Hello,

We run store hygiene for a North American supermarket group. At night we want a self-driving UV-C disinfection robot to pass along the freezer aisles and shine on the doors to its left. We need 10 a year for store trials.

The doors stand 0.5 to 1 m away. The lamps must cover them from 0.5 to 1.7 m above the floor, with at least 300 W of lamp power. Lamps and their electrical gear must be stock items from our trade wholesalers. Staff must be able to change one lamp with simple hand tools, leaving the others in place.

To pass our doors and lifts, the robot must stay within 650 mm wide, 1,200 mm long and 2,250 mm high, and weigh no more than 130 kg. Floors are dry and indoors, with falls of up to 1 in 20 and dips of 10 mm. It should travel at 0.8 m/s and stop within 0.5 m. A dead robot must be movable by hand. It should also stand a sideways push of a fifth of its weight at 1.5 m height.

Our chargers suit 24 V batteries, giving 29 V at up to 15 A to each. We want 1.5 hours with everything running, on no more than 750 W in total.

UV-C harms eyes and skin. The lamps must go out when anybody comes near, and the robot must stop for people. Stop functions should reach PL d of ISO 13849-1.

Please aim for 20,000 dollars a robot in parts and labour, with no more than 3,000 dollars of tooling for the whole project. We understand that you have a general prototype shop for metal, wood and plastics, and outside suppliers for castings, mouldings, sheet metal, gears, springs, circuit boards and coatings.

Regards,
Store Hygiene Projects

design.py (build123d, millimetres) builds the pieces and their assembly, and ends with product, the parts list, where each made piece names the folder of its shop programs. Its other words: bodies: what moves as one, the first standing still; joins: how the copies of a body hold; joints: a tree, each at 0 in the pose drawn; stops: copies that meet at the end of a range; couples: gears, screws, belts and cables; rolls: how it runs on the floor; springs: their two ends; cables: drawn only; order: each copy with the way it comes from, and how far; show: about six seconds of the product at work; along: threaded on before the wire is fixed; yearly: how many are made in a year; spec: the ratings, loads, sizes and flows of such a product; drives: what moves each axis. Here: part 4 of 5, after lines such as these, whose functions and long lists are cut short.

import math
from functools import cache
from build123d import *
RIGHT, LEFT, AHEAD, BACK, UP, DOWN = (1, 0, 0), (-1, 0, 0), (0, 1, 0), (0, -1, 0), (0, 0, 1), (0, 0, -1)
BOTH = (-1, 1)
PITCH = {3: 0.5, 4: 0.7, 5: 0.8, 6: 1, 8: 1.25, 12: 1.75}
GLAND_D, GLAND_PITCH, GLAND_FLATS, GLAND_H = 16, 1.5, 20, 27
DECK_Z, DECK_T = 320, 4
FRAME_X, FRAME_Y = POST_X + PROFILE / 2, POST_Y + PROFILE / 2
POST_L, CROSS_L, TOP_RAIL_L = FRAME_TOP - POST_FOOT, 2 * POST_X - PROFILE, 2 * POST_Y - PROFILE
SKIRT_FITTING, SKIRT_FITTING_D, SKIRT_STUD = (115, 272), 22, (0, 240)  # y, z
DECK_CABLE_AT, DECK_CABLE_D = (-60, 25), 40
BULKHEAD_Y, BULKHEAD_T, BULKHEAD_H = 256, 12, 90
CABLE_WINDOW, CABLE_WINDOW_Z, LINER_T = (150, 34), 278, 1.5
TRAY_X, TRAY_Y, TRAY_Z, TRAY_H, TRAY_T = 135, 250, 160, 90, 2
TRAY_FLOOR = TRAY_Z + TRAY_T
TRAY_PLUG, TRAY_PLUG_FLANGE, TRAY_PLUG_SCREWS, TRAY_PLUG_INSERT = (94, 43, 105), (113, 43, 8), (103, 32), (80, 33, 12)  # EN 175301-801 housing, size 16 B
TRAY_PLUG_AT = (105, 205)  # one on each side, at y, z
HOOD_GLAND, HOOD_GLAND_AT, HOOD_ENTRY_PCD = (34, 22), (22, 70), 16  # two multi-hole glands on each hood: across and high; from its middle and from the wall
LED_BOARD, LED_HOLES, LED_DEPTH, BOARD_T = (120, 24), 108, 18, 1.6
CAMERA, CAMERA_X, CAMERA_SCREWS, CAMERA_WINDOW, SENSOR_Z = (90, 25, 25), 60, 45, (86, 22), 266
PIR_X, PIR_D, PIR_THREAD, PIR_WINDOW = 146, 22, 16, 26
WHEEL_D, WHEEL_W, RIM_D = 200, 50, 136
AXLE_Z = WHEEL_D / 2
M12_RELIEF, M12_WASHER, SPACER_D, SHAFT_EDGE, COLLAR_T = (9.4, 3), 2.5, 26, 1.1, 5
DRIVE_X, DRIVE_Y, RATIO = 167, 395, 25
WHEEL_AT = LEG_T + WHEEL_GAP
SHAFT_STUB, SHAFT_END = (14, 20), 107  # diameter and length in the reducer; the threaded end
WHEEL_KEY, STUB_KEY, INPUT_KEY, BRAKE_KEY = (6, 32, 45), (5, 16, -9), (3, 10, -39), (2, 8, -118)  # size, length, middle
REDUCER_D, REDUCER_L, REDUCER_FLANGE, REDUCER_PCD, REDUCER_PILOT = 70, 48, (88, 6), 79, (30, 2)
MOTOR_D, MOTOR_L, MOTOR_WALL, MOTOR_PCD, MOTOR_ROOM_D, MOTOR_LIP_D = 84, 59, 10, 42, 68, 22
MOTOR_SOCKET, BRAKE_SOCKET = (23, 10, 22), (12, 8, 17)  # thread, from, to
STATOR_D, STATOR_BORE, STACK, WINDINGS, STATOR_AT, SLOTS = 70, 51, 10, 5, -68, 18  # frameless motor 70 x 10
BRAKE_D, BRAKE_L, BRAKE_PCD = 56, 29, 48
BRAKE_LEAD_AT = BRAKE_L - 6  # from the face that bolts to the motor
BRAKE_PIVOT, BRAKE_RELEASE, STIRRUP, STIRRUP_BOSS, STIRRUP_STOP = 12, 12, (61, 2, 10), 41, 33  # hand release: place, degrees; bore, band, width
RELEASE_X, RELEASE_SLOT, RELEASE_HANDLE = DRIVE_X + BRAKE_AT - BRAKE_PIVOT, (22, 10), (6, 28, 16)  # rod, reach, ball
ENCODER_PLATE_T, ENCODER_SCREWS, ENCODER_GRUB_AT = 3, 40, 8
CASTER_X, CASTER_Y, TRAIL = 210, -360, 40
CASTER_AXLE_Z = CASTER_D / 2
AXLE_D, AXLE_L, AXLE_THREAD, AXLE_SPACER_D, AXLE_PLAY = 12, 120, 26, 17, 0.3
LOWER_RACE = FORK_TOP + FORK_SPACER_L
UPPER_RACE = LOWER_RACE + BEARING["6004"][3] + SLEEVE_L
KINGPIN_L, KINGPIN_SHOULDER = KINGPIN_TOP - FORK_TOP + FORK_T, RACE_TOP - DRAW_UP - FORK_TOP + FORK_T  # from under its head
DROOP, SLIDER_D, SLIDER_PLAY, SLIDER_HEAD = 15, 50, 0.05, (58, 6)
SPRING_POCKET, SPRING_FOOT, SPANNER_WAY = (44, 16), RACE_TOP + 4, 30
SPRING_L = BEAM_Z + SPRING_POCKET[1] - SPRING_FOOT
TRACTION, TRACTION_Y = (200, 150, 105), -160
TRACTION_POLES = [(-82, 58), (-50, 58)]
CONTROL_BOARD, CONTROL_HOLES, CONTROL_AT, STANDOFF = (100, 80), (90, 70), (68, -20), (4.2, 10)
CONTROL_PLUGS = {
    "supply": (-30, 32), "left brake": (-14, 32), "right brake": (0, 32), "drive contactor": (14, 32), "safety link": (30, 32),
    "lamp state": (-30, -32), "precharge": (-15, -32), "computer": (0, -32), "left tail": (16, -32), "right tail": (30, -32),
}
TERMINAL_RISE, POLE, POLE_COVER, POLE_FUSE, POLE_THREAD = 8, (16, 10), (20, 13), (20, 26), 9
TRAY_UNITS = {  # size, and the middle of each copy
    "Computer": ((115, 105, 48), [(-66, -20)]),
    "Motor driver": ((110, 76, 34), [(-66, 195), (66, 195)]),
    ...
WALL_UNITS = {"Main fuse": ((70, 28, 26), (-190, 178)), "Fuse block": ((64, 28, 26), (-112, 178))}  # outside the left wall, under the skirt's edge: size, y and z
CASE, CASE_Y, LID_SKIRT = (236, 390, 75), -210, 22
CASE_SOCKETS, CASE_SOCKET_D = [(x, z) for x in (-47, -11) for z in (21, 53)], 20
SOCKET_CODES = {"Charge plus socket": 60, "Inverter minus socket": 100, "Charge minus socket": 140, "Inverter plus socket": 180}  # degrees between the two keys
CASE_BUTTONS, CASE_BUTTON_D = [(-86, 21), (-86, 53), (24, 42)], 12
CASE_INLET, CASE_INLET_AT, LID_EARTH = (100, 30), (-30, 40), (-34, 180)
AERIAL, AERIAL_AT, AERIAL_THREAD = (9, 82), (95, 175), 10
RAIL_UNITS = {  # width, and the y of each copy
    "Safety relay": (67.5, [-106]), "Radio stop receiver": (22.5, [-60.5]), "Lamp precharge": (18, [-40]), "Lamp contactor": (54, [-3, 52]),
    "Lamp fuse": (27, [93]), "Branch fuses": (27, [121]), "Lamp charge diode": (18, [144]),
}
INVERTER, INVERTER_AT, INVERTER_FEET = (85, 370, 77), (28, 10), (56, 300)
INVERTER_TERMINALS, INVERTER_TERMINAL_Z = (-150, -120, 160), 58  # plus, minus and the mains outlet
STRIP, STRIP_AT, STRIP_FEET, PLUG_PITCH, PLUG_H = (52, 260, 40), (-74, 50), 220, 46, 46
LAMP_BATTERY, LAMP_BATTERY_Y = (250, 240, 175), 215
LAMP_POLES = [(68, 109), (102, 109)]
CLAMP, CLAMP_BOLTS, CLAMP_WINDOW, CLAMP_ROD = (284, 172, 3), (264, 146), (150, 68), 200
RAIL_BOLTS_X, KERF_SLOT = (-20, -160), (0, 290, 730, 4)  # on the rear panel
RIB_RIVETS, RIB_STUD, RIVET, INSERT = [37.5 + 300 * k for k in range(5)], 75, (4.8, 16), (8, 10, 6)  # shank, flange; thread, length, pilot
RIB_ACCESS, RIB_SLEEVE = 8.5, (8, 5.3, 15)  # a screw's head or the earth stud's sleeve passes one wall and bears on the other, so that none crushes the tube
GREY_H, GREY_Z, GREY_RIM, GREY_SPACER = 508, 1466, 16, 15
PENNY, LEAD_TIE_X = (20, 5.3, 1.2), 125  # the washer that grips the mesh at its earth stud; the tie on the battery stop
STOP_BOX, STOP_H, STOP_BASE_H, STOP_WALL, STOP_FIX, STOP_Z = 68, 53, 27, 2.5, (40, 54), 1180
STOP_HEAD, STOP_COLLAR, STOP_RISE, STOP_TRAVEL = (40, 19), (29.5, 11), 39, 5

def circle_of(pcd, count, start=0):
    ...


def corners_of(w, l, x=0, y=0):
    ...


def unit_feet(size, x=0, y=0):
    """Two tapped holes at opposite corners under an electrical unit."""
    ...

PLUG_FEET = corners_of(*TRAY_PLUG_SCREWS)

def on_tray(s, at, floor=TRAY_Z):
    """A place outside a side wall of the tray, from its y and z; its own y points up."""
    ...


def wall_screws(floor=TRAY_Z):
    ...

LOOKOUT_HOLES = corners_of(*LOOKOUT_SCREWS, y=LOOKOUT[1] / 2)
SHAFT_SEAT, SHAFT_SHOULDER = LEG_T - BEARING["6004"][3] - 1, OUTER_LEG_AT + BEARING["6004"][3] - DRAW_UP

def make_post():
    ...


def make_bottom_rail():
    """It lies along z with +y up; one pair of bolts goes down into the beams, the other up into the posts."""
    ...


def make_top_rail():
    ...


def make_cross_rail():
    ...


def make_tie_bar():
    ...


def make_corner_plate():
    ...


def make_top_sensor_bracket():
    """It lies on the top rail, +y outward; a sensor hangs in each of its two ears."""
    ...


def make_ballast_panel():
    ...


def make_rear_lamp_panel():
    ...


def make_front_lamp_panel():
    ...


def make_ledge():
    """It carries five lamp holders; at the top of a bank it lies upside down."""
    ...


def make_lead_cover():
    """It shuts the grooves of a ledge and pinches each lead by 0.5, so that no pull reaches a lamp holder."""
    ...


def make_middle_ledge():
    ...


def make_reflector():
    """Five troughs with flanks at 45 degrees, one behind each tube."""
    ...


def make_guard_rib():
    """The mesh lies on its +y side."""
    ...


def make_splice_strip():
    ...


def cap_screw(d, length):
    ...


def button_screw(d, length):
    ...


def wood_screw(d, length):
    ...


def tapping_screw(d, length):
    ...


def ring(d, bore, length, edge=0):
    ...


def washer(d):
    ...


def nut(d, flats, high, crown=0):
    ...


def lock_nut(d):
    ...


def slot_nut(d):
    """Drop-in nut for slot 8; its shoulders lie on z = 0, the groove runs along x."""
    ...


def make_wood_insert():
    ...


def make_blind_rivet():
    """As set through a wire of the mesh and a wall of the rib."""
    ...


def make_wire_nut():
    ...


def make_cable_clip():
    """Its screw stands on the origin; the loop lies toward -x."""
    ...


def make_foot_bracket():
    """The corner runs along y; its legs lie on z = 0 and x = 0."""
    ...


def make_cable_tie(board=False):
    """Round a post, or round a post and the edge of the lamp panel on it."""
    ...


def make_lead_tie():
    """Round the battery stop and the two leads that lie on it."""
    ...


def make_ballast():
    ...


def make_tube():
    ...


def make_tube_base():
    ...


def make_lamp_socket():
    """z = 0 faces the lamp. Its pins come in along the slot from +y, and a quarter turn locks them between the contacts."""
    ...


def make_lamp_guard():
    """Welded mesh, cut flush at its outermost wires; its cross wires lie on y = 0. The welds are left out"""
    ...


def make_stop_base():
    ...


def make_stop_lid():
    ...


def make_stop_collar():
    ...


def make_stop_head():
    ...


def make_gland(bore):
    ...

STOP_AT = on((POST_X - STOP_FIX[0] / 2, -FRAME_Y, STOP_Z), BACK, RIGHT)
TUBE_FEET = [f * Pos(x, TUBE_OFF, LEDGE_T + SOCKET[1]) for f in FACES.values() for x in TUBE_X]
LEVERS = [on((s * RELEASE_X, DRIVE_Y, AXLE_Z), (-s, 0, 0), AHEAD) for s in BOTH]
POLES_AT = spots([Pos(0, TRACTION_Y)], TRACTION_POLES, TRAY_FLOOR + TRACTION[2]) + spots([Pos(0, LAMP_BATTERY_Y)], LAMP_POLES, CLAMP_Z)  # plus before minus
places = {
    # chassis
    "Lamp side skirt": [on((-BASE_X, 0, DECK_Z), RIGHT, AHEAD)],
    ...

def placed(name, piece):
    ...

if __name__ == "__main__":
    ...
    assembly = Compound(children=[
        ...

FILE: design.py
        *placed("Chock bolt", button_screw(8, 25)),  # Chock bolt
        *placed("Lead tie", make_lead_tie()),  # Lead tie
        *placed("Bottom rail", make_bottom_rail()),  # Bottom rail
        *placed("Post", make_post()),  # Post
        *placed("Post bolt", cap_screw(8, 50)),  # Post bolt
        *placed("Rail bolt", cap_screw(8, 50)),  # Rail bolt
        *placed("Top rail", make_top_rail()),  # Top rail
        *placed("Cross rail", make_cross_rail()),  # Cross rail
        *placed("Tie bar", make_tie_bar()),  # Tie bar
        *placed("Corner plate", make_corner_plate()),  # Corner plate
        *placed("Post screw", button_screw(8, 16)),  # Post screw
        *placed("Post nut", slot_nut(8)),  # Post nut
        *placed("Tie screw", button_screw(8, 20)),  # Tie screw
        *placed("Rail screw", button_screw(8, 16)),  # Rail screw
        *placed("Rail nut", slot_nut(8)),  # Rail nut
        *placed("Foot bracket", make_foot_bracket()),  # Foot bracket
        *placed("Foot bolt", button_screw(8, 25)),  # Foot bolt
        *placed("Bottom screw", button_screw(8, 16)),  # Bottom screw
        *placed("Bottom nut", slot_nut(8)),  # Bottom nut
        *placed("Top sensor bracket", make_top_sensor_bracket()),  # Top sensor bracket
        *placed("Top sensor screw", button_screw(6, 12)),  # Top sensor screw
        *placed("Top sensor nut", slot_nut(6)),  # Top sensor nut
        *placed("Ballast panel", make_ballast_panel()),  # Ballast panel
        *placed("Ballast", make_ballast()),  # Ballast
        *placed("Ballast screw", button_screw(4, 12)),  # Ballast screw
        *placed("Ballast nut", lock_nut(4)),  # Ballast nut
        *placed("Panel spacer", ring(12, 6.4, GREY_SPACER)),  # Panel spacer
        *placed("Ballast panel screw", button_screw(6, 25)),  # Ballast panel screw
        *placed("Ballast panel nut", slot_nut(6)),  # Ballast panel nut
        *placed("Stop box base", make_stop_base()),  # Stop box base
        *placed("Stop box lid", make_stop_lid()),  # Stop box lid
        *placed("Stop button collar", make_stop_collar()),  # Stop button collar
        *placed("Stop button head", make_stop_head()),  # Stop button head
        *placed("Stop box screw", cap_screw(4, 12)),  # Stop box screw
        *placed("Stop box nut", slot_nut(4)),  # Stop box nut
        *placed("Cable gland", make_gland(5)),  # Cable gland
        *placed("Gland nut", nut(GLAND_D, 19, 4)),  # Gland nut
        *placed("Rear lamp panel", make_rear_lamp_panel()),  # Rear lamp panel
        *placed("Front lamp panel", make_front_lamp_panel()),  # Front lamp panel
        *placed("Panel bolt", button_screw(8, 30)),  # Panel bolt

        *placed("Panel washer", washer(8)),  # Panel washer
        *placed("Panel nut", slot_nut(8)),  # Panel nut
        *placed("Ledge", make_ledge()),  # Ledge
        *placed("Lead cover", make_lead_cover()),  # Lead cover
        *placed("Lead cover screw", tapping_screw(3.5, 16)),  # Lead cover screw
        *placed("Middle ledge", make_middle_ledge()),  # Middle ledge
        *placed("Ledge screw", wood_screw(4, 40)),  # Ledge screw
        *placed("Reflector", make_reflector()),  # Reflector
        *placed("Reflector screw", tapping_screw(3.5, 13)),  # Reflector screw
        *placed("Splice strip", make_splice_strip()),  # Splice strip
        *placed("Cable clip", make_cable_clip()),  # Cable clip
        *placed("Splice screw", tapping_screw(3.5, 16)),  # Splice screw
        *placed("Lower lamp socket", make_lamp_socket()),  # Lower lamp socket
        *placed("Upper lamp socket", make_lamp_socket()),  # Upper lamp socket
        *placed("Socket screw", tapping_screw(2.9, 13)),  # Socket screw
        *placed("UV-C tube", make_tube()),  # UV-C tube
        *placed("Tube base", make_tube_base()),  # Tube base
        *placed("Wire nut", make_wire_nut()),  # Wire nut
        *placed("Lamp guard", make_lamp_guard()),  # Lamp guard
        *placed("Guard rib", make_guard_rib()),  # Guard rib
        *placed("Guard rivet", make_blind_rivet()),  # Guard rivet
        *placed("Guard washer", ring(*PENNY)),  # Guard washer
        *placed("Guard sleeve", ring(*RIB_SLEEVE)),  # Guard sleeve
        *placed("Guard earth screw", button_screw(5, 30)),  # Guard earth screw
        *placed("Ledge insert", make_wood_insert()),  # Ledge insert
        *placed("Guard screw", button_screw(4, 10)),  # Guard screw
        *placed("Cable tie", make_cable_tie()),  # Cable tie
        *placed("Long cable tie", make_cable_tie(board=True)),  # Long cable tie
    ])

# ---------------------------------------------------------------- the product

SHEET, BAR, EXTRUDED = "aluminium 5052-H32", "aluminium 6061-T6", "aluminium 6063-T6"
PLATE, SHAFT, TURNED = "structural steel S355", "steel C45", "free-cutting steel 11SMnPb30"
BLACK, BLACK_ANODISED, BLACK_PLASTIC, TYRE = "#1c1c1e paint", "black anodised aluminium", "#1c1c1e plastic", "#2c2a2a rubber"
BRIGHT, DARK, ZINC, CASE_GREY, YELLOW, PLY = "aluminium", "blackened steel", "zinc steel", "#55524e paint", "#f0b010 plastic", "plywood"
MOTOR = "frameless torque motor 70 x 10, bore 40, 0.75 N m, Hall sensors, 24 V winding"  # half the turns of the 48 V kit: 14.4 A, 3500 rpm
REDUCER = "planetary reducer 70, two stages, 25:1, 25 N m, 50 N m peak, hollow output 14, lip seal"
BRAKE = "spring-applied brake 0.5 N m, 24 V 7 W, bore 8, 56 x 29, with latching hand release, two-pole release switch and M12 socket"
ENCODER = "optical kit encoder, 1024 lines, bore 8, 5 V, with latching plug"
DRIVE_WHEEL, CASTER_WHEEL = "drive wheel 200 x 50, rubber on aluminium, keyed bore 20", "wheel 125 x 50, rubber on aluminium, for bearings 6001"
VOLTMETER, SINE_INVERTER = "panel voltmeter 0 to 40 V, snap-in", "sine inverter 24 V to 120 V, 1200 W, cooled by its own fan"
STOP_STATION = "mushroom stop button 40 mm in a yellow box, latching, two NC contacts"
TUBE = "germicidal UV-C tube lamp T8 36 W, 253.7 nm, ozone-free, with shatterproof sleeve, 26 x 1199.4, G13"
LAMP_SOCKET = "screw-down turn-lock lamp socket G13 with sprung contacts, UV-proof, 600 V"
SAFETY_SCANNER = "safety laser scanner, PL d, 275 degrees, 3 m protective field, two OSSD outputs, range data by Ethernet, 24 V 4 W"
PERSON_SENSOR = "thermopile person sensor M{}, 110 degrees, 7 m, 24 V 0.3 W, two NC contacts"  # it sees body heat, whether the cart stands or moves
CORNER_BRACKET = "corner bracket 40 x 40 x 36 for slot 8 profile"
M16_GLAND = "cable gland M16 x 1.5, cable 4.5 to 10 mm, nylon"


def thread(male, d, a, b, x=0, y=0, pitch=None):
    return {"male": male, "d": d, "pitch": pitch or PITCH[d], "from": [x, y, a], "to": [x, y, b]}


def holes(d, points, a, b):
    return [thread(False, d, a, b, x, y) for x, y in points]


def made(folder, material, finish, threads=()):
    return {"folder": folder, "material": material, "finish": finish, **({"threads": threads} if threads else {})}


def standard(name, finish=ZINC):
    return {"bought": name, "finish": finish}


def unit(name, material, finish, grams, threads=()):
    return {"bought": name, "material": material, "finish": finish, "grams": grams, **({"threads": threads} if threads else {})}


def tray_unit(piece, name, finish, grams):
    return unit(name, "aluminium", finish, grams, holes(4, unit_feet({**TRAY_UNITS, **WALL_UNITS}[piece][0]), 0, 8))


def pole_threads(size, poles):
    return holes(8, poles, size[2] + POLE[1], size[2] + POLE[1] - POLE_THREAD)


def slot_nut_entry(d):
    return unit(f"T-slot nut for profile, slot 8, M{d}, drop-in with ball, steel", "mild steel", ZINC, 13, [thread(False, d, 1.2, -6.4)])


def panel_nut_entry(d, flats, high, pitch=1):
    return unit(f"brass back nut M{d} x {pitch}", "brass", "nickel", round((0.87 * flats ** 2 - 0.79 * d ** 2) * high * 0.0085, 1), [thread(False, d, 0, high, pitch=pitch)])


def key_entry(key):
    size, length, _ = key
    return unit(f"parallel key DIN6885 A {size} x {size} x {length}, steel C45", "steel C45", "bright steel", round(size * size * length * 0.0075, 1))


pieces = {
    "Lamp side skirt": made("lamp_side_skirt", SHEET, BLACK),
    "Skirt": made("skirt", SHEET, BLACK),
    "Caster beam": made("caster_beam", BAR, BLACK_ANODISED),
    "Drive beam": made("drive_beam", BAR, BLACK_ANODISED),
    "Bulkhead": made("bulkhead", BAR, BLACK_ANODISED),
    "Window liner": unit("rubber edge channel for 12 mm plate, 350 long", "rubber EPDM", "black rubber", 15),
    "Skirt screw": standard("ISO7380 M5x16", DARK),
    "Beam seat": made("beam_seat", BAR, BLACK_ANODISED),
    "Beam seat screw": standard("ISO7380 M5x12", DARK),
    "Key switch": unit("key switch 22 mm, 2 positions, 24 V 5 A", "zinc", "chrome", 60, [thread(True, SKIRT_FITTING_D, 0, -20, pitch=1)]),
    "Charging socket": unit("touch-proof charging socket 22 mm with flange, 4 poles 29 V 20 A and 2 pilot poles", "zinc", "chrome", 35),
    "Charging socket screw": standard("ISO7380 M3x8", DARK),
    "Warning buzzer": unit("flashing buzzer 22 mm, 24 V 20 mA, 85 dB, with monitoring contact", "PC", "#e08a10 plastic", 20, [thread(True, SKIRT_FITTING_D, 0, -20, pitch=1)]),
    "Flank sensor": unit(PERSON_SENSOR.format(SKIRT_FITTING_D), "HDPE", BLACK_PLASTIC, 25, [thread(True, SKIRT_FITTING_D, 0, -20, pitch=1)]),
    "Fitting nut": panel_nut_entry(SKIRT_FITTING_D, 27, 4),
    "Earth screw": standard("ISO7380 M5x12", DARK),
    "Earth washer": unit("toothed lock washer DIN 6798 A 5.3", "spring steel", ZINC, 0.2),
    "Earth nut": standard("ISO7040 M5"),
    "Frame earth screw": standard("ISO7380 M8x12"),
    "Frame earth washer": unit("toothed lock washer DIN 6798 A 8.4", "spring steel", ZINC, 0.7),
    "Earth slot nut": slot_nut_entry(8),
    "Deck": made("deck", SHEET, BLACK),
    "Deck end plate": made("deck_end", SHEET, BLACK),
    "Deck screw": standard("ISO10642 M5x16", DARK),
    "Deck nut": standard("CLINCH M5"),
    "Clamp nut": standard("CLINCH M6"),
    "Grommet": unit("rubber grommet 40 x 32 x 4", "rubber EPDM", "black rubber", 8),
    "Rear fascia": made("rear_fascia", "ABS", BLACK_PLASTIC),
    "Front fascia": made("front_fascia", "ABS", BLACK_PLASTIC),
    "WLAN aerial": unit("dipole aerial 2.4 and 5 GHz, M10, with coaxial lead and SMA plug", "TPE", "black rubber", 14, [thread(True, AERIAL_THREAD, 0, -10, pitch=1)]),
    "Fascia screw": standard("ISO10642 M4x12", DARK),
    "Left tail lens": made("left_lens", "resin", "#ff4a30 plastic"),
    "Right tail lens": made("right_lens", "resin", "#ff4a30 plastic"),
    "Tail light board": made("light_board", "FR4", "white"),
    "Light board screw": standard("TAPPING 2.9x9.5"),
    "Sensor bracket": made("sensor_bracket", SHEET, BLACK),
    "Scanner bracket": made("scanner_bracket", SHEET, BLACK),
    "Sensor bracket screw": standard("ISO7380 M5x16"),
    "Safety scanner": unit(SAFETY_SCANNER, "aluminium", BLACK, 620, holes(4, LOOKOUT_HOLES, 0, 9)),
    "Safety scanner window": unit(SAFETY_SCANNER, "PC", BLACK_PLASTIC, 160),
    "Safety scanner screw": standard("ISO10642 M4x10"),
    "Stereo camera": unit("stereo depth camera, USB 3, 5 V 2 W", "aluminium", "dark grey paint", 75, holes(3, [(s * CAMERA_SCREWS / 2, 0) for s in BOTH], 0, 6)),
    "Camera screw": standard("ISO7380 M3x6"),
    "Person sensor": unit(PERSON_SENSOR.format(PIR_THREAD), "HDPE", "white plastic", 15, [thread(True, PIR_THREAD, 0, -14, pitch=1)]),
    "Sensor nut": panel_nut_entry(PIR_THREAD, 20, 4),
    "Belly cover": made("belly_cover", "PA12", BLACK_PLASTIC),
    "Belly screw": standard("ISO4762 M5x20"),
    "Rear scanner screw": standard("ISO7380 M4x12"),
    "Battery tray": made("tray", SHEET, BLACK),
    "Tray screw": standard("ISO7380 M5x12"),
    "Strap nut": standard("CLINCH M5"),
    "Standoff": standard("STANDOFF M3x10"),
    "Traction battery": unit("lithium-ion battery 24 V 25 Ah, 200 x 150 x 105, with protection board and thermistor", "ABS", "#28508c plastic", 4500, pole_threads(TRACTION, TRACTION_POLES)),
    "Battery strap": made("battery_strap", SHEET, BRIGHT),
    "Battery pad": unit("self-adhesive foam pad 160 x 50 x 3", "foam", "black foam", 3),
    "Strap screw": standard("ISO7380 M5x8"),
    "Computer": tray_unit("Computer", "finned industrial computer with inertial unit, WLAN radio, CAN, TTL serial port, two USB 3 and two Ethernet ports, 12 V 30 W", "dark grey paint", 700),
    "Motor driver": tray_unit("Motor driver", "brushless servo driver 24 V, 15 A, 30 A peak, CAN, safe torque off, quick-stop input, encoder and Hall outputs", "#b03020 paint", 260),
    "Drive contactor": tray_unit("Drive contactor", "DC contactor 80 A with mirror contact, coil 24 V with suppressor", "light grey paint", 220),
    "Drive precharge": tray_unit("Drive precharge", "precharge module 24 V, 22 ohm 25 W, with normally open relay, coil 24 V 20 mA", "aluminium", 50),
    "Charge diode": tray_unit("Charge diode", "ideal diode module 20 A, 60 V", "aluminium", 40),
    "Main fuse": tray_unit("Main fuse", "switchable circuit breaker 40 A, 48 V", BLACK, 60),
    "Fuse block": tray_unit("Fuse block", "fuse block with blade fuses 5 A and 20 A, 32 V", BLACK, 45),
    "Converter": tray_unit("Converter", "DC converter 24 V to 12 V, 60 W", "aluminium", 160),
    "Tray connector": unit("modular connector 16 B with hood, lever and two multi-hole glands, keyed, four modules: 2 x 3 poles 40 A, 2 x 25 poles 4 A", "aluminium", BLACK, 480, holes(4, PLUG_FEET, 0, 7)),
    "Unit screw": standard("ISO7380 M4x8"),
    "Control board": made("control_board", "FR4", "green"),
    "Board screw": standard("ISO7380 M3x6"),
    "Inner fork leg": made("inner_leg", BAR, BLACK_ANODISED),
    "Outer fork leg": made("outer_leg", BAR, BLACK_ANODISED),
    "Leg hanger": made("leg_hanger", BAR, BLACK_ANODISED),
    "Hanger screw": standard("ISO4762 M8x90"),
    "Leg dowel": standard("ISO2338 6x20"),
    "Leg screw": standard("ISO4762 M8x55"),
    "Wheel bearing inner": standard("BEARING 6004", "steel"),
    "Wheel bearing outer": standard("BEARING 6004", "steel"),
    "Wheel shaft": made("wheel_shaft", SHAFT, DARK, [thread(True, 12, SHAFT_SHOULDER + M12_RELIEF[1], SHAFT_END)]),
    "Wheel key": key_entry(WHEEL_KEY),
    "Output key": key_entry(STUB_KEY),
    "Drive wheel": unit(DRIVE_WHEEL, "aluminium", BLACK, 520),
    "Drive tyre": unit(DRIVE_WHEEL, "rubber", TYRE, 680),
    "Wheel spacer": made("wheel_spacer", TURNED, DARK),
    "Wheel collar": made("clamp_collar", TURNED, DARK),
    "Wheel nut": standard("ISO7040 M12"),
    "Reducer case": unit(REDUCER, "steel", "steel", 650, holes(4, circle_of(MOTOR_PCD, 4, 45), -REDUCER_L, 9 - REDUCER_L)),
    "Reducer input": unit(REDUCER, "steel", "steel", 25),
    "Reducer output": unit(REDUCER, "steel", "steel", 300),
    "Reducer seal": unit(REDUCER, "rubber NBR", "black rubber", 4),
    "Reducer screw": standard("ISO4762 M5x20"),
    "Motor housing": made("motor_housing", BAR, BRIGHT),
    "Motor screw": standard("ISO4762 M4x16"),
    "Motor socket": unit("motor connector socket M23, keyed, 4 poles 30 A and 5 signal poles, stem M16 x 1.5", "zinc", "nickel", 35,
                         [thread(True, GLAND_D, 0, -8, pitch=GLAND_PITCH), thread(True, *MOTOR_SOCKET, pitch=1)]),
    "Motor plug": unit("motor connector plug M23, keyed, screened, 4 poles 30 A and 5 signal poles", "zinc", "nickel", 90, [thread(False, *MOTOR_SOCKET, pitch=1)]),
    "Motor stator": unit(MOTOR, "laminated silicon steel", "steel", 89),
    "Motor windings": unit(MOTOR, "copper, potted", "copper", 103),
    "Motor Hall board": unit(MOTOR, "glass-epoxy board", "green", 3),
    "Motor rotor": unit(MOTOR, "steel ring with neodymium magnets", "nickel", 72),
    "Rotor shaft": made("rotor_shaft", SHAFT, "steel"),
    "Front bearing inner": standard("BEARING 6000", "steel"),
    "Front bearing outer": standard("BEARING 6000", "steel"),
    "Back bearing inner": standard("BEARING 608", "steel"),
    "Back bearing outer": standard("BEARING 608", "steel"),
    "Input key": key_entry(INPUT_KEY),
    "Brake key": key_entry(BRAKE_KEY),
    "Wave washer": {**unit("wave spring washer for bearing 608, 21.6 x 17.8 x 0.3, 30 N", "spring steel", "bright steel", 0.3), "flexible": True},
    "Motor cap": made("motor_cap", SHAFT, DARK),
    "Motor cap screw": standard("ISO4762 M3x12"),
    "Brake body": unit(BRAKE, "mild steel S235", ZINC, 305,
                       [{"male": True, "d": BRAKE_SOCKET[0], "pitch": 1, **{end: [0, BRAKE_D / 2 + y, BRAKE_LEAD_AT] for end, y in zip(("from", "to"), BRAKE_SOCKET[1:])}}]),
    "Brake disc": unit(BRAKE, "steel hub, aluminium disc with linings", "black linings", 25),
    "Brake connector": unit("cable plug M12, keyed, 8 poles 2 A, with twin cable outlet", "PA6", BLACK_PLASTIC, 20, [thread(False, *BRAKE_SOCKET, pitch=1)]),
    "Brake lever": unit(BRAKE, "mild steel S235", ZINC, 22, [{**thread(False, RELEASE_HANDLE[0], 0, 0), "from": [STIRRUP_BOSS, 0, 0], "to": [STIRRUP_BOSS - 9, 0, 0]}]),
    "Release handle": unit("gear lever handle M6 with ball knob 16", "steel and bakelite", "red plastic", 10, [thread(True, RELEASE_HANDLE[0], 0, -8)]),
    "Encoder plate": made("encoder_plate", SHEET, BRIGHT),
    "Brake screw": standard("ISO4762 M3x40"),
    "Encoder": unit(ENCODER, "PC", BLACK_PLASTIC, 15),
    "Encoder disc": unit(ENCODER, "aluminium", "aluminium", 4, [{**thread(False, 3, 0, 0), "from": [6.5, 0, ENCODER_GRUB_AT], "to": [4, 0, ENCODER_GRUB_AT]}]),
    "Encoder set screw": standard("ISO4026 M3x3"),
    "Encoder screw": standard("ISO4762 M3x5"),
    "Drive housing half": made("drive_housing", SHEET, BLACK),
    "Housing screw": standard("ISO7380 M4x10", DARK),
    "Barrel guide": made("barrel_guide", BAR, BLACK_ANODISED),
    "Guide bush": unit("wrapped composite bush 50 x 55 x 40", "steel, bronze and PTFE", "steel", 124),
    "Sliding barrel": made("sliding_barrel", BAR, BLACK_ANODISED),
    "Caster spring": made("caster_spring", "spring steel", ZINC),
    "Caster barrel": made("caster_barrel", BAR, BLACK_ANODISED),
    "Barrel screw": standard("ISO4762 M6x20"),
    "Swivel bearing inner": standard("BEARING 6004", "steel"),
    "Swivel bearing outer": standard("BEARING 6004", "steel"),
    "Circlip": unit("bore circlip DIN 472 42 x 1.75, groove 44.5 x 1.85", "spring steel", "blackened spring steel", 5.4),
    "Kingpin sleeve": made("kingpin_sleeve", TURNED, DARK),
    "Barrel sleeve": made("barrel_sleeve", BAR, BRIGHT),
    "Fork crown": made("fork_crown", PLATE, BLACK),
    "Fork cheek": made("fork_cheek", PLATE, BLACK),
    "Kingpin": made("kingpin", SHAFT, DARK, [thread(True, 12, KINGPIN_SHOULDER + M12_RELIEF[1], KINGPIN_L)]),
    "Fork spacer": made("fork_spacer", TURNED, DARK),
    "Kingpin collar": made("clamp_collar", TURNED, DARK),
    "Kingpin nut": standard("ISO7040 M12"),
    "Caster wheel": unit(CASTER_WHEEL, "aluminium", BLACK, 300),
    "Caster tyre": unit(CASTER_WHEEL, "rubber", TYRE, 315),
    "Axle bearing inner": standard("BEARING 6001", "steel"),
    "Axle bearing outer": standard("BEARING 6001", "steel"),
    "Axle sleeve": made("axle_sleeve", TURNED, DARK),
    "Axle spacer": made("axle_spacer", TURNED, DARK),
    "Axle washer": standard("ISO7089 M12"),
    "Caster axle": made("caster_axle", SHAFT, DARK, [thread(True, AXLE_D, s * AXLE_L / 2, s * (AXLE_L / 2 - AXLE_THREAD)) for s in BOTH]),
    "Axle nut": standard("ISO7040 M12"),
    "Power case": made("power_case", SHEET, CASE_GREY),
    "Lid nut": standard("CLINCH M4"),
    "Inlet grommet": unit("oval rubber grommet 100 x 30 for 1.5 sheet", "rubber EPDM", "black rubber", 5),
    "Mounting rail": unit("top-hat rail 35 x 7.5 x 300", "galvanised steel DX51D", ZINC, 95),
    "Case screw": standard("ISO7380 M5x10"),
    "Branch fuses": unit("two-way fuse holder for rail with fuses 20 A and 1 A, 32 V", "PA6-GF30 V0", "light grey plastic", 70),
    "Safety relay": unit("programmable safety relay 24 V with extension module, PL e, 28 inputs, 8 timed outputs of 2 A, speed monitor for two axes, coded plug-in terminals", "PA6-GF30 V0", "yellow plastic", 420),
    "Radio stop receiver": unit("radio stop receiver 24 V, two stop channels and a reset contact, with hand transmitter", "PA6-GF30 V0", "dark grey plastic", 150),
    "Lamp contactor": unit("DC contactor 80 A with mirror and auxiliary contact, coil 24 V with suppressor, for rail", "PA6-GF30 V0", "light grey plastic", 350),
    "Lamp precharge": unit("precharge module 24 V, 22 ohm 25 W, for rail", "PA6-GF30 V0", "light grey plastic", 60),
    "Lamp charge diode": unit("ideal diode module 20 A, 60 V, for rail", "PA6-GF30 V0", "light grey plastic", 50),
    "Lamp fuse": unit("fuse holder with fuse 50 A, 32 V, for rail", "PA6-GF30 V0", "white plastic", 110),
    **{name: unit(f"single-pole power connector 50 A, M20, coded by keys at {angle} degrees, with its plug", "PA6-GF30 V0", BLACK_PLASTIC, 35, [thread(True, CASE_SOCKET_D, 0, -15, pitch=1)])
       for name, angle in SOCKET_CODES.items()},
    "Socket nut": panel_nut_entry(CASE_SOCKET_D, 24, 4),
    "Signal socket": unit("circular connector M12, 12 poles 1.5 A, keyed, with its plug", "brass", "nickel", 20, [thread(True, CASE_BUTTON_D, 0, -12, pitch=1)]),
    "Inverter signal socket": unit("circular connector M12, 4 poles 4 A, keyed, with its plug", "brass", "nickel", 20, [thread(True, CASE_BUTTON_D, 0, -12, pitch=1)]),
    "Reset button": unit("piezo push button 12 mm, 24 V", "stainless steel 304", "stainless steel", 10, [thread(True, CASE_BUTTON_D, 0, -12, pitch=1)]),
    "Button nut": panel_nut_entry(CASE_BUTTON_D, 15, 3),
    "Voltmeter": unit(VOLTMETER, "ABS", "dark grey plastic", 20),
    "Voltmeter display": unit(VOLTMETER, "acrylic", "#ff5040 plastic", 1),
    "Meter switch": unit("slim rocker switch 19 x 7, snap-in, 30 V 3 A", "PA6", BLACK_PLASTIC, 3),
    "Case lid": made("case_lid", SHEET, CASE_GREY),
    "Lid screw": standard("ISO7380 M4x8", DARK),
    "Aerial": unit("stub aerial 868 MHz, M10, with coaxial lead", "TPE", "black rubber", 14, [thread(True, AERIAL_THREAD, 0, -10, pitch=1)]),
    "Aerial nut": panel_nut_entry(AERIAL_THREAD, 13, 3),
    "Inverter": unit(SINE_INVERTER, "aluminium", BLACK, 2400, holes(4, corners_of(*INVERTER_FEET), 0, 8)),
    "Inverter red lamp": unit(SINE_INVERTER, "PC", "#ff5040 plastic", 1),
    "Inverter blue lamp": unit(SINE_INVERTER, "PC", "#3040ff plastic", 1),
    "Socket strip": unit("socket strip, 5 ways, 120 V 15 A, earthed, with breaker and 5 mA ground-fault interrupter", "PC-ABS V0", "white plastic", 300, holes(4, [(0, s * STRIP_FEET / 2) for s in BOTH], 0, 8)),
    "Mains plug": unit("earthed mains plug NEMA 5-15P on a cord SVT 18/3, 120 V 10 A", "PVC", "white plastic", 25),
    "Equipment screw": standard("ISO7380 M4x8"),
    "Lamp battery": unit("lithium iron phosphate battery 24 V 50 Ah with protection board and thermistor", "ABS", "#26262a plastic", 10500, pole_threads(LAMP_BATTERY, LAMP_POLES)),
    "Pole fuse": unit("sheathed battery terminal fuse 60 A, 58 V, M8", "PA6-GF30 V0", BLACK_PLASTIC, 40, [thread(True, 8, 0, 1 - POLE_THREAD)]),
    "Pole cover": unit("rubber boot for a battery pole of 16", "rubber EPDM", "black rubber", 3),
    "Battery clamp": made("battery_clamp", SHEET, BRIGHT),
    "Clamp rod": standard("ROD M6x200"),
    "Jam nut": standard("ISO4032 M6"),
    "Rod nut": standard("ISO7040 M6"),
    "Battery stop": made("battery_stop", BAR, BRIGHT),
    "Battery chock": unit(CORNER_BRACKET, "aluminium 6063-T6", BRIGHT, 50),
    "Chock bolt": standard("ISO7380 M8x25"),
    "Lead tie": {**unit("black nylon tie, 4.8 wide, trimmed to 90", "pa66", BLACK_PLASTIC, 0.8), "flexible": True},
    "Bottom rail": made("bottom_rail", EXTRUDED, BRIGHT),
    "Post": made("post", EXTRUDED, BRIGHT),
    "Post bolt": standard("ISO4762 M8x50"),
    "Rail bolt": standard("ISO4762 M8x50"),
    "Top rail": made("top_rail", EXTRUDED, BRIGHT),
    "Cross rail": made("cross_rail", EXTRUDED, BRIGHT),
    "Tie bar": made("tie_bar", BAR, BRIGHT),
    "Corner plate": made("corner_plate", BAR, BRIGHT),
    "Post screw": standard("ISO7380 M8x16"),
    "Post nut": slot_nut_entry(8),
    "Tie screw": standard("ISO7380 M8x20"),
    "Rail screw": standard("ISO7380 M8x16"),
    "Rail nut": slot_nut_entry(8),
    "Foot bracket": unit(CORNER_BRACKET, "aluminium 6063-T6", BRIGHT, 50),
    "Foot bolt": standard("ISO7380 M8x25"),
    "Bottom screw": standard("ISO7380 M8x16"),
    "Bottom nut": slot_nut_entry(8),
    "Top sensor bracket": made("top_sensor_bracket", SHEET, BRIGHT),
    "Top sensor screw": standard("ISO7380 M6x12"),
    "Top sensor nut": slot_nut_entry(6),
    "Ballast panel": made("ballast_panel", SHEET, "#6e6a66 paint"),
    "Ballast": unit("electronic ballast 120 V for two UV-C tubes of 36 W, with thermal cut-out", "steel DC01", "#9a9a9a paint", 550),
    "Ballast screw": standard("ISO7380 M4x12", DARK),
    "Ballast nut": standard("ISO10511 M4"),
    "Panel spacer": unit("aluminium spacer 12 x 6.4 x 15", "aluminium 6061-T6", "aluminium", 3),
    "Ballast panel screw": standard("ISO7380 M6x25"),
    "Ballast panel nut": slot_nut_entry(6),
    "Stop box base": unit(STOP_STATION, "ABS", YELLOW, 71),
    "Stop box lid": unit(STOP_STATION, "ABS", YELLOW, 40),
    "Stop button collar": unit(STOP_STATION, "PA6", BLACK_PLASTIC, 14),
    "Stop button head": unit(STOP_STATION, "PA6", "red plastic", 14),
    "Stop box screw": standard("ISO4762 M4x12"),
    "Stop box nut": slot_nut_entry(4),
    "Cable gland": unit(M16_GLAND, "PA6", "grey plastic", 9, [thread(True, GLAND_D, 0, -8, pitch=GLAND_PITCH)]),
    "Gland nut": panel_nut_entry(GLAND_D, 19, 4, GLAND_PITCH),
    "Rear lamp panel": made("rear_lamp_panel", "plywood", PLY),
    "Front lamp panel": made("front_lamp_panel", "plywood", PLY),
    "Panel bolt": standard("ISO7380 M8x30"),
    "Panel washer": unit("heavy washer DIN 7349 8.4 x 21 x 4", "mild steel", ZINC, 9),
    "Panel nut": slot_nut_entry(8),
    "Ledge": made("ledge", "plywood", PLY),
    "Lead cover": made("lead_cover", "plywood", PLY),
    "Lead cover screw": standard("TAPPING 3.5x16"),
    "Middle ledge": made("middle_ledge", "plywood", PLY),
    "Ledge screw": standard("WOOD 4x40"),
    "Reflector": made("reflector", "aluminium 1050-H14", "polished aluminium"),
    "Reflector screw": standard("TAPPING 3.5x13"),
    "Splice strip": made("splice_strip", SHEET, BRIGHT),
    "Cable clip": unit("black nylon loop clip for a bundle of 26", "pa66", BLACK_PLASTIC, 1.8),
    "Splice screw": standard("TAPPING 3.5x16"),
    "Lower lamp socket": unit(LAMP_SOCKET, "PBT", "white plastic", 12),
    "Upper lamp socket": unit(LAMP_SOCKET, "PBT", "white plastic", 12),
    "Socket screw": standard("TAPPING 2.9x13"),
    "UV-C tube": unit(TUBE, "UV glass", "#c8f8ff glass", 190),
    "Tube base": unit(TUBE, "aluminium", "aluminium", 6),
    "Wire nut": unit("twist-on wire connector, 600 V", "PP", "#f06020 plastic", 1),
    "Lamp guard": unit("welded wire mesh 25 x 12.5 x 1.6, stainless, panel 402 x 1314", "stainless steel 304", "stainless steel", 1030),
    "Guard rib": made("guard_rib", EXTRUDED, BRIGHT),
    "Guard rivet": {**unit("blind rivet 4.8 x 8 with large flange 16, aluminium, grip 2.5 to 4", "aluminium", "aluminium", 0.9), "set": True},
    "Guard washer": unit("penny washer 5.3 x 20 x 1.2", "stainless steel 304", "stainless steel", 2.8),
    "Guard sleeve": unit("aluminium spacer 8 x 5.3 x 15", "aluminium 6061-T6", "aluminium", 1.1),
    "Guard earth screw": standard("ISO7380 M5x30"),
    "Ledge insert": unit("screw-in insert for wood, M4 x 10, without flange", "zinc", ZINC, 2,
                         [thread(False, 4, -INSERT[1], -3), thread(True, INSERT[0], 0, -INSERT[1], pitch=-2.5)]),
    "Guard screw": standard("ISO7380 M4x10"),
    "Cable tie": unit("black nylon tie, 4.8 wide, trimmed to 165", "pa66", BLACK_PLASTIC, 1.4),
    "Long cable tie": unit("black nylon tie, 4.8 wide, trimmed to 205", "pa66", BLACK_PLASTIC, 2),
}


def copies(*names, part=None, of=2):
    """The copies of these pieces: all, or one of their equal shares (0 is the left or rear one)."""
    found = []
    for name in names:
        count = len(places[name])
        span = range(count) if part is None else range(part * count // of, (part + 1) * count // of)
        found += [f"{name}-{k + 1}" for k in span]
    return found


def pairs(first, second, how):
    """Joins each copy of the first piece to the copy of the second that it sits on."""
    a, b = copies(first), copies(second)
    return [[name, b[k * len(b) // len(a)], how] for k, name in enumerate(a)]


def put(names, way=None, travel=50, **more):
    """Steps that bring these copies in from one way, or each along its own z axis."""
    steps = {}
    for name in copies(names) if isinstance(names, str) else names:
        piece, _, number = name.rpartition("-")
        axis = way or Plane(places[piece][int(number) - 1]).z_dir
        steps.setdefault(tuple(round(v, 4) + 0.0 for v in axis), []).append(name)
    return [{"put": group, "from": list(axis), "travel": travel, **more} for axis, group in steps.items()]


def aside(name, steps, way, travel):
    """What is built on the bench first and then brought in as one."""
    return [{"group": name, "steps": steps}, {"put": ["@" + name], "from": list(way), "travel": travel}]


def drive_steps(k):
    own, out, inward = lambda *names: copies(*names, part=k), (BOTH[k], 0, 0), (-BOTH[k], 0, 0)
    inner, outer = (copies("Wheel bearing inner", "Wheel bearing outer", part=2 * k + n, of=4) for n in (0, 1))
    rotor = (put(own("Rotor shaft")) + put(own("Motor rotor"), out, 70) + put(own("Front bearing inner", "Front bearing outer"), out)
             + put(own("Back bearing inner", "Back bearing outer"), inward, 70) + put(own("Input key", "Brake key")))
    cap = put(own("Motor cap")) + put(own("Wave washer"), out, 20)
    leg = put(own("Outer fork leg")) + put(outer, inward, 20)
    hanger = aside(f"{SIDES[k]} hanger", put(own("Leg hanger")) + put(own("Leg dowel"), UP, 20), DOWN, 30) + put(own("Leg screw"), travel=60)
    return hanger + aside(f"{SIDES[k]} drive", [
        *put(own("Inner fork leg")), *put(inner, out, 20), *put(own("Wheel shaft"), out), *put(own("Wheel key", "Output key"), UP, 10),
        *put(own("Drive wheel", "Drive tyre"), out, 100), *put(own("Wheel spacer"), out), *aside(f"{SIDES[k]} outer leg", leg, out, 50),
        *put(own("Wheel collar")), *put(own("Wheel nut")),
        *put(own("Reducer case", "Reducer input", "Reducer output", "Reducer seal"), inward), *put(own("Reducer screw")),
        *put(own("Motor housing"), inward), *put(own("Motor screw"), travel=70), *put(own("Motor stator", "Motor windings", "Motor Hall board"), inward),
        *aside(f"{SIDES[k]} rotor", rotor, inward, 90), *aside(f"{SIDES[k]} motor cap", cap, inward, 70), *put(own("Motor cap screw")),
        *put(own("Brake body", "Brake disc", "Brake lever"), inward, 60), *put(own("Encoder plate"), inward), *put(own("Brake screw")),
        *put(own("Encoder disc"), inward), *put(own("Encoder set screw"), travel=20), *put(own("Encoder"), inward), *put(own("Encoder screw")),
        *put(own("Motor socket"), travel=20),
    ], DOWN, 200) + put(own("Hanger screw"), travel=100) + put(own("Motor plug", "Brake connector"), travel=20)


def caster_steps(k):
    own = lambda *names: copies(*names, part=k)
    lower, upper = (copies("Swivel bearing inner", "Swivel bearing outer", part=2 * k + n, of=4) for n in (0, 1))
    left, right = (copies("Axle bearing inner", "Axle bearing outer", part=2 * k + n, of=4) for n in (0, 1))
    fork = put(own("Fork crown")) + put(own("Fork cheek")[:1], LEFT, 20) + put(own("Fork cheek")[1:], RIGHT, 20) + put(own("Kingpin"), DOWN, 280) + put(own("Fork spacer"), UP, 100)
    wheel = put(own("Caster wheel", "Caster tyre")) + put(left, LEFT, 20) + put(own("Axle sleeve"), RIGHT) + put(right, RIGHT, 20)
    wheel += put(own("Axle spacer")[:1], LEFT, 20) + put(own("Axle spacer")[1:], RIGHT, 20)
    barrel = put(("Sliding barrel", "Caster barrel")[k]) + put(upper, DOWN, 70) + put(own("Kingpin sleeve", "Barrel sleeve"), DOWN, 60) + put(lower, DOWN, 30) + put(own("Circlip"), DOWN, 20)
    if k == 0:
        barrel = put("Barrel guide") + put("Guide bush", UP, 70) + aside("slider", barrel, UP, 90) + put("Caster spring", UP, 30)
    return [
        *aside(f"{SIDES[k]} barrel", barrel, DOWN, 90), *put(own("Barrel screw"), travel=90),
        *aside(f"{SIDES[k]} fork", fork, DOWN, 100), *put(own("Kingpin collar")), *put(own("Kingpin nut")),
        *aside(f"{SIDES[k]} caster wheel", wheel, DOWN, 150), *put(own("Caster axle"), RIGHT, 130), *put(own("Axle washer")), *put(own("Axle nut")),
    ]


def skirt_steps(k, name):
    return aside(f"{SIDES[k]} skirt", put(name) + put(copies("Beam seat", part=k)) + put(copies("Beam seat screw", part=k)), (BOTH[k], 0, 0), 50)


def battery_steps(k, name, travel):
    """Fuse and boot cover both poles before any metal comes near."""
    return aside(name.lower(), put(name) + put(copies("Pole fuse", "Pole cover", part=k), UP, 30), UP, travel)


def earth_steps(*numbers):
    """The toothed washers and nuts of these earth studs."""
    return put([f"Earth washer-{n}" for n in numbers], travel=20) + put([f"Earth nut-{n}" for n in numbers], travel=20)


def bank_steps(k, name):
    own, studs = lambda *names: copies(*names, part=k), (5 + 2 * k, 6 + 2 * k)
    screws = copies("Socket screw", part=k, of=4) + copies("Socket screw", part=2 + k, of=4)
    return aside(f"{name} bank", [
        *put(f"{name.capitalize()} lamp panel"), *put(own("Ledge", "Middle ledge"), LEFT), *put(own("Ledge screw")), *put(own("Ledge insert"), travel=30),
        *put(own("Lower lamp socket", "Upper lamp socket"), travel=30), *put(screws), *put(own("Lead cover"), travel=20), *put(own("Lead cover screw")),
        *put(own("Reflector"), LEFT, 80), *put(own("Reflector screw") + [f"Earth screw-{n}" for n in studs]), *earth_steps(*studs),
    ], LEFT, 80)


def tube_step(n):
    """In from the side, and a quarter turn locks it."""
    turn = {"at": list(TUBE_FEET[n].position), "axis": list(UP), "angle": 90}
    return put([f"UV-C tube-{n + 1}", f"Tube base-{n + 1}", f"Tube base-{n + 1 + len(TUBE_FEET)}"], LEFT, 60, turn=turn)


def guard_steps(k, name):
    own = lambda *names: copies(*names, part=k)
    guard = put(own("Lamp guard")) + put(own("Guard rib"), RIGHT, 20) + put(own("Guard rivet", "Guard washer", "Guard sleeve"), travel=20)
    return aside(f"{name} guard", guard + put(own("Guard earth screw")) + earth_steps(9 + k), LEFT, 50)


SIDES = ("left", "right")
RAIL_NUTS = [copies("Rail nut", part=k, of=5) for k in range(5)]
RAIL_NUTS[3] += copies("Panel nut")[:len(RAIL_BOLTS_X)] + copies("Top sensor nut")
UPPER_RAILS = zip(copies("Cross rail", "Top rail"), RAIL_NUTS, (RIGHT,) * 3 + (AHEAD,) * 2, (BACK, AHEAD, AHEAD, LEFT, RIGHT))
TOWER = [
    *put("Bottom rail", UP), *put(copies("Bottom nut", "Earth slot nut"), AHEAD, 2 * FRAME_Y + 20), *put("Post", UP), *put("Post bolt", travel=70),
    *put(copies("Post nut", "Ballast panel nut", "Stop box nut") + copies("Panel nut")[len(RAIL_BOLTS_X):], UP, POST_L + 20), *put("Tie bar", BACK),
    *[step for rail, nuts, slot, way in UPPER_RAILS for step in aside(f"loaded {rail}", put([rail]) + put(nuts, slot, TOP_RAIL_L + 20), way, 60)],
    *put("Corner plate", travel=20), *put(copies("Foot bracket")[4:], BACK),
    *put(copies("Post screw", "Tie screw", "Rail screw") + copies("Bottom screw")[4:6]),
]
order = [
    # drives, chassis and casters
    *put("Drive beam"),
    *aside("sensors", put("Sensor bracket") + put(copies("Stereo camera", "Person sensor")) + put(copies("Camera screw", "Sensor nut"), travel=20), AHEAD, 90),
    *aside("lookout", put("Scanner bracket") + put(copies("Safety scanner", "Safety scanner window", part=1)) + put("Safety scanner screw"), DOWN, 60), *put("Sensor bracket screw", travel=120),
    *drive_steps(0), *drive_steps(1), *put("Drive housing half", DOWN, 220), *put(copies("Housing screw", "Release handle"), travel=20),
    *skirt_steps(0, "Lamp side skirt"), *put(copies("Caster beam", "Bulkhead"), RIGHT), *skirt_steps(1, "Skirt"), *put("Skirt screw"), *put("Window liner", travel=20),
    *put(copies("Key switch", "Charging socket", "Warning buzzer") + copies("Flank sensor")[:3] + copies("Earth screw")[:2], travel=60), *put(copies("Fitting nut")[:5] + copies("Charging socket screw")), *earth_steps(1, 2),
    *caster_steps(0), *caster_steps(1),
    # electrics of the base: the tray is loaded on the bench and lifted in
    *aside("tray", [
        *put("Battery tray"), *put(copies("Strap nut", "Standoff"), DOWN, 20), *put(copies("Tray connector", *WALL_UNITS)),
        *put(copies("Unit screw")[:len(wall_screws())], travel=30), *battery_steps(0, "Traction battery", 100), *put(copies("Control board", *TRAY_UNITS), UP, 100),
        *aside("strap", put("Battery strap") + put(["Battery pad-1"], DOWN, 120), UP, 120), *put(copies("Strap screw", "Board screw") + copies("Unit screw")[len(wall_screws()):]),
    ], DOWN, 140), *put("Tray screw", travel=90),
    *aside("belly", [
        *put("Belly cover"), *put(["Flank sensor-4"]), *put(["Fitting nut-6"], travel=25), *put(copies("Safety scanner", "Safety scanner window", part=0), DOWN, 60), *put("Rear scanner screw"),
    ], DOWN, 170), *put("Belly screw", travel=170),
    # covers
    *aside("tail", put("Rear fascia") + put(copies("Left tail lens", "Right tail lens"), AHEAD, 90) + put("Tail light board", AHEAD, 60) + put("Light board screw", travel=20), BACK, 120),
    *aside("nose", put("Front fascia") + put("WLAN aerial") + put(["Aerial nut-2"]), AHEAD, 120), *put("Fascia screw"),
    *aside("deck", put("Deck") + put(copies("Deck nut", "Clamp nut"), travel=10) + put("Grommet", UP, 20), UP, 30), *put("Deck end plate", UP), *put("Deck screw"),
    # equipment on the deck
    *aside("power case", [
        *put("Power case"), *put("Lid nut", travel=10), *put("Inlet grommet", travel=10),
        *put(copies(*SOCKET_CODES, "Signal socket", "Inverter signal socket", "Reset button", "Meter switch", "Voltmeter", "Voltmeter display")), *put(copies("Socket nut", "Button nut"), travel=30),
    ], UP, 30), *put("Mounting rail", UP, 90), *put("Case screw", travel=90), *[step for name in copies(*RAIL_UNITS) for step in put([name], UP, 90)],
    *aside("lid", [
        *put("Case lid"), *put(["Earth screw-4", "Aerial-1"]), *put(["Aerial nut-1"]), *earth_steps(4),
        *put(copies("Inverter", "Inverter red lamp", "Inverter blue lamp"), UP), *put("Socket strip", UP), *put("Equipment screw"),
    ], UP, 40), *put("Lid screw", travel=15),
    *put("Clamp rod"), *put("Jam nut", travel=CLAMP_ROD), *put("Battery chock"), *put("Chock bolt"), *battery_steps(1, "Lamp battery", 200),
    # tower and lamps
    *aside("tower", TOWER, UP, 220), *put("Rail bolt", travel=250), *put(copies("Foot bracket")[:4], UP), *put(copies("Foot bolt") + copies("Bottom screw")[:4]),
    *put("Battery stop", UP, 200), *put(copies("Bottom screw")[6:], travel=220),
    *aside("clamp", put("Battery clamp") + put(copies("Battery pad")[1:], DOWN, 10), UP, 50), *put("Rod nut"),
    *put("Frame earth washer"), *put("Frame earth screw"),
    *aside("top sensors", put("Top sensor bracket") + put(copies("Flank sensor")[4:]) + put(copies("Fitting nut")[6:], travel=24), UP, 50), *put("Top sensor screw"),
    *bank_steps(0, "rear"), *bank_steps(1, "front"), *put("Panel washer"), *put("Panel bolt"), *put("Splice strip"), *put("Cable clip"), *put("Splice screw"),

    *aside("ballasts", [
        *put("Ballast panel"), *put("Ballast"), *put(copies("Ballast screw") + ["Earth screw-3"]), *put(["Earth washer-3"]), *put(copies("Ballast nut") + ["Earth nut-3"]), *put("Panel spacer"),
    ], RIGHT, 60), *put("Ballast panel screw"),
    *put("Stop box base"), *put("Stop box screw"), *put("Cable gland", travel=20), *put("Gland nut", travel=8), *put(copies("Stop box lid", "Stop button collar", "Stop button head")),
    *put("Mains plug"), *put("Wire nut", travel=20), {"put": copies("Cable tie", "Long cable tie", "Lead tie"), "in_place": "tied"},
    *[step for n in range(len(TUBE_FEET)) for step in tube_step(n)], *guard_steps(0, "rear"), *guard_steps(1, "front"), *put("Guard screw"),
]

TURNS_WITH_WHEEL = ("Drive wheel", "Drive tyre", "Wheel shaft", "Wheel key", "Output key", "Wheel spacer", "Wheel collar", "Wheel nut", "Wheel bearing inner", "Reducer output")
TURNS_WITH_ROTOR = ("Rotor shaft", "Motor rotor", "Input key", "Brake key", "Front bearing inner", "Back bearing inner", "Reducer input", "Brake disc", "Encoder disc", "Encoder set screw")
SWIVELS = ("Fork crown", "Fork cheek", "Kingpin", "Fork spacer", "Kingpin sleeve", "Swivel bearing inner", "Kingpin collar", "Kingpin nut",
           "Caster axle", "Axle spacer", "Axle sleeve", "Axle bearing inner", "Axle washer", "Axle nut")
SLIDES = copies("Sliding barrel") + copies("Swivel bearing outer", "Barrel sleeve", "Circlip", part=0)
SPRUNG = (-CASTER_X, CASTER_Y)
bodies, couples, drives = {"chassis": ["Deck-1"], "stop button": ["Stop button head-1"], "left caster slide": SLIDES}, [], []
joints = [{"name": "left caster slide", "type": "slide", "on": "chassis", "moves": "left caster slide", "at": (*SPRUNG, UPPER_RACE), "axis": DOWN, "range": [0, DROOP]}]
stops = [{"joint": "left caster slide", "at": at, "between": ["Sliding barrel-1", other]} for at, other in ((0, "Caster beam-1"), (DROOP, "Barrel guide-1"))]
springs = [{"copy": "Caster spring-1", "from": ["chassis", [*SPRUNG, SPRING_FOOT + SPRING_L]], "to": ["left caster slide", [*SPRUNG, SPRING_FOOT]]}]
for k, side in enumerate(SIDES):
    s, n = BOTH[k], k + 1
    for name, members, carrier, at, axis in (
        (f"{side} drive wheel", TURNS_WITH_WHEEL, "chassis", (s * (DRIVE_X + WHEEL_AT + WHEEL_W / 2), DRIVE_Y, AXLE_Z), LEFT),
        (f"{side} rotor", TURNS_WITH_ROTOR, "chassis", (s * (DRIVE_X + STATOR_AT), DRIVE_Y, AXLE_Z), LEFT),
        (f"{side} caster swivel", SWIVELS, ("left caster slide", "chassis")[k], (s * CASTER_X, CASTER_Y, LOWER_RACE), UP),
        (f"{side} caster wheel", ("Caster wheel", "Caster tyre", "Axle bearing outer"), f"{side} caster swivel", (s * CASTER_X, CASTER_Y - TRAIL, CASTER_AXLE_Z), LEFT),
    ):
        bodies[name] = copies(*members, part=k)
        joints.append({"name": name, "type": "hinge", "on": carrier, "moves": name, "at": at, "axis": axis})
    release = f"{side} brake release"
    bodies[release] = copies("Brake lever", "Release handle", part=k)
    joints.append({"name": release, "type": "hinge", "on": "chassis", "moves": release, "at": tuple(LEVERS[k].position), "axis": (0, 0, s),
                   "range": [0, BRAKE_RELEASE], "holds_by": [f"Brake body-{n}", f"Brake lever-{n}"]})
    couples.append({"follows": f"{side} rotor", "drive": f"{side} drive wheel", "ratio": RATIO, "between": [f"Reducer input-{n}", f"Reducer output-{n}"], "unit": True})
    # 14.4 A give 0.75 N m and the driver's 30 A give 1.55, through 25:1 at 80 %; 573 degrees a second is 1 m/s, 2390 rpm at the motor
    drives.append({"joint": f"{side} drive wheel", "by": [f"Motor stator-{n}", f"Motor rotor-{n}"], "rated": 15, "peak": 30, "speed": 573, "brake": True})
joints.append({"name": "stop", "type": "slide", "on": "chassis", "moves": "stop button", "at": tuple((STOP_AT * Pos(0, 0, STOP_H + STOP_RISE)).position), "axis": AHEAD, "range": [0, STOP_TRAVEL]})

# Screws in tapped metal go in with medium thread lock; those that touch ABS or PC, which it would crack, have a nylon patch.
joins = [
    *pairs("Deck nut", "Deck", "press"), *pairs("Clamp nut", "Deck", "press"), *pairs("Grommet", "Deck", "snap"),
    *pairs("Strap nut", "Battery tray", "press"), *pairs("Standoff", "Battery tray", "press"), *pairs("Lid nut", "Power case", "press"),
    *pairs("Fork cheek", "Fork crown", "weld"),  # MAG fillets in the inside corners
    *[[pad, on_top, "glue"] for pad, on_top in zip(copies("Battery pad"), copies("Battery strap") + 2 * copies("Battery clamp"))],
    *pairs("Left tail lens", "Rear fascia", "glue"), *pairs("Right tail lens", "Rear fascia", "glue"),
    *pairs("Motor stator", "Motor housing", "glue"), *pairs("Motor rotor", "Rotor shaft", "glue"),
    *pairs("Front bearing inner", "Rotor shaft", "press"), *pairs("Back bearing inner", "Rotor shaft", "press"),  # k5 seats against a shoulder, drawn size on size
    *pairs("Axle bearing outer", "Caster wheel", "press"), *pairs("Guide bush", "Barrel guide", "press"),
    *[[clip, barrel, "snap"] for clip, barrel in zip(copies("Circlip"), copies("Sliding barrel", "Caster barrel"))],
    *pairs("Leg dowel", "Leg hanger", "press"),  # m6 in H7, drawn size on size
    *[[name, "Mounting rail-1", "snap"] for name in copies(*RAIL_UNITS)], *pairs("Voltmeter", "Power case", "snap"), *pairs("Inlet grommet", "Power case", "snap"),
    *pairs("Window liner", "Bulkhead", "snap"), *pairs("Meter switch", "Power case", "snap"),
    *[[cover, battery, "press"] for cover, battery in zip(copies("Pole cover"), copies("Traction battery", "Lamp battery"))],
    *pairs("Mains plug", "Socket strip", "press"),  # held by sprung contacts
    *[[ledge, panel, "glue"] for k, panel in enumerate(copies("Rear lamp panel", "Front lamp panel")) for ledge in copies("Ledge", "Middle ledge", part=k)],
    *[[base, socket, "snap"] for socket, base in zip(copies("Lower lamp socket", "Upper lamp socket"), copies("Tube base"))],  # a quarter turn clicks the pins into the sprung contacts
    *[[base, tube, "glue"] for base, tube in zip(copies("Tube base"), 2 * copies("UV-C tube"))], *pairs("Voltmeter display", "Voltmeter", "glue"),
    ["Cable tie-1", "Post-1", "tie"], ["Lead tie-1", "Battery stop-1", "tie"],
    *[[tie, f"Post-{1 + (at.position.Y > 0)}", "tie"] for tie, at in zip(copies("Long cable tie"), places["Long cable tie"])],
]

# ---------------------------------------------------------------- cables

RED, ORANGE, BLUE, GREY, LIGHT_GREY, CORD, EARTH = "red plastic", "#f06020 plastic", "#3038b0 plastic", "#8c8880 plastic", "#c4c0b8 plastic", "black rubber", "#58a030 plastic"


def cable(d, finish, *corners, sweep=70, tight=0):
    """A cable laid along these corners; it takes each in a bend as wide as the runs beside it allow, but the first tight ones at three diameters."""
    points = [Vector(p) for p in corners]
    runs = [b - a for a, b in zip(points, points[1:])]
    room = [run.length * (0.95 if k in (0, len(runs) - 1) else 0.48) for k, run in enumerate(runs)]
    stations = [(points[0], runs[0])]
    for k, corner in enumerate(points[1:-1]):
        cut = min(3 * d if k < tight else sweep, room[k], room[k + 1])
        stations += [(corner - runs[k].normalized() * cut, runs[k]), (corner + runs[k + 1].normalized() * cut, runs[k + 1])]
    stations.append((points[-1], runs[-1]))
    return {"d": d, "finish": finish, "through": [["chassis", [round(v, 1) for v in at], [round(v, 3) for v in way.normalized()]] for at, way in stations]}


def rise(point, z):
    """From a terminal straight up or down to a height."""
    return [point, (point[0], point[1], z)]


def drop(point, z):
    return rise(point, z)[::-1]


def out_of(place, *reach):
    """Points along the z axis of a place."""
    return [tuple((place * Pos(0, 0, z)).position) for z in reach]


def terminal(name, x, k=0):
    size, middles = TRAY_UNITS[name]
    return (middles[k][0] + x, middles[k][1], TRAY_FLOOR + size[2] + TERMINAL_RISE)


def wall_terminal(name, y, high=None):
    """Out of a unit on the tray's wall, and up to a height."""
    size, at = WALL_UNITS[name]
    start, bend = out_of(on_tray(-1, at) * Pos(-y, 0, size[2] + TERMINAL_RISE), 0, 24)
    return [start, *(rise(bend, high) if high else [bend])]


def board_plug(name):
    return (CONTROL_AT[0] + CONTROL_PLUGS[name][0], CONTROL_AT[1] + CONTROL_PLUGS[name][1], TRAY_Z + STANDOFF[1] + BOARD_T)


def pole(k, way, up=0):
    """Out of the fuse on the traction battery's plus pole (0), or the boot on its minus pole."""
    middle = POLES_AT[k].position + Vector(0, 0, (POLE[1] + 8, 5)[k] + up)
    return [tuple(middle + Vector(way) * (POLE_COVER[0] / 2 + reach)) for reach in (0, 35)]


def hood(s, end, k, high):
    """Down into hole k of a hood's rear (-1) or front (1) gland."""
    x, y = circle_of(HOOD_ENTRY_PCD, 5, 90)[k]
    return drop((s * (TRAY_X + HOOD_GLAND_AT[1] + x), TRAY_PLUG_AT[0] + end * (HOOD_GLAND_AT[0] + y), TRAY_PLUG_AT[1] + TRAY_PLUG[1] / 2 + HOOD_GLAND[1]), high)


def pin(s, k, high, reach=18):
    """Out of group k of the poles of a tray connector, inside the tray, and up to a height."""
    y, z = TRAY_PLUG_AT[0] + 26 - 7.5 * (k // 2), TRAY_PLUG_AT[1] - 8 + 16 * (k % 2)
    x = TRAY_X - TRAY_PLUG_INSERT[2]
    return [(s * x, y, z), *rise((s * (x - reach), y, z), high)]


def window(end, x, up=0):
    """Through a bulkhead, from outside in."""
    return [(x, end * (BULKHEAD_Y + y), CABLE_WINDOW_Z + up) for y in (40, -25)]


def behind(fitting, deep, x=0, y=0, reach=22):
    """Out of the back of a round fitting."""
    return out_of(fitting * Pos(x, y), -deep, -deep - reach)


def grommet(x, y, top, bottom):
    return [(DECK_CABLE_AT[0] + x, DECK_CABLE_AT[1] + y, z) for z in (top, bottom)]


def clamp_on(name, s, y=0, z=36, k=0, reach=33):
    """Out of a terminal in the flank of a unit on the rail."""
    return [(s * x, CASE_Y + RAIL_UNITS[name][1][k] + y, DECK_Z + z) for x in (45, 45 + reach)]


def inlet(x, z=0):
    """Just inside the slot in the front wall of the power case."""
    return (CASE_INLET_AT[0] + x, CASE_Y + CASE[1] / 2 - 26, DECK_Z + CASE_INLET_AT[1] + z)


def lane(k):
    """One of ten ways through the inlet of the power case and along its left wall to the safety relay."""
    row, outer = divmod(k, 2)
    flank, (x, y, z) = clamp_on("Safety relay", -1, 27 - 9 * outer, 17 + 6 * row, reach=57 + 8 * outer), inlet(-39 + 5.5 * row, 8 * outer - 4)
    return [(x, y + 40, z), (x, y, z), (flank[1][0], -70, flank[1][2]), *flank[::-1]]


GROMMET_WAYS = circle_of(21, 10) + circle_of(8, 3)


def to_relay(k, low):
    """From a height under the deck up through its grommet, and on in lane k."""
    return [*grommet(*GROMMET_WAYS[k], lane(k)[0][2], low)[::-1], *lane(k)[1:]]


def data_lead(d, finish, port, end, x, loop, high, *start):
    """Uncut through a bulkhead and over the tray's rim to its port on the computer; its loop pays out as the tray is lowered."""
    socket = terminal("Computer", port)
    return cable(d, finish, *start, *window(end, x, 6), (loop, end * 140, high), (loop, socket[1], high), *drop(socket, high))


def case_socket(at, *depths):
    """Along the axis of a fitting in the rear wall, inward from its face."""
    return [(at[0], CASE_Y - CASE[1] / 2 + y, DECK_Z + at[1]) for y in depths]


def inverter(k, out=30):
    x = INVERTER_AT[0] - INVERTER[0] / 2 - TERMINAL_RISE
    return [(x - a, CASE_Y + INVERTER_AT[1] + INVERTER_TERMINALS[k], DECK_Z + CASE[2] + INVERTER_TERMINAL_Z) for a in (out, 0)]
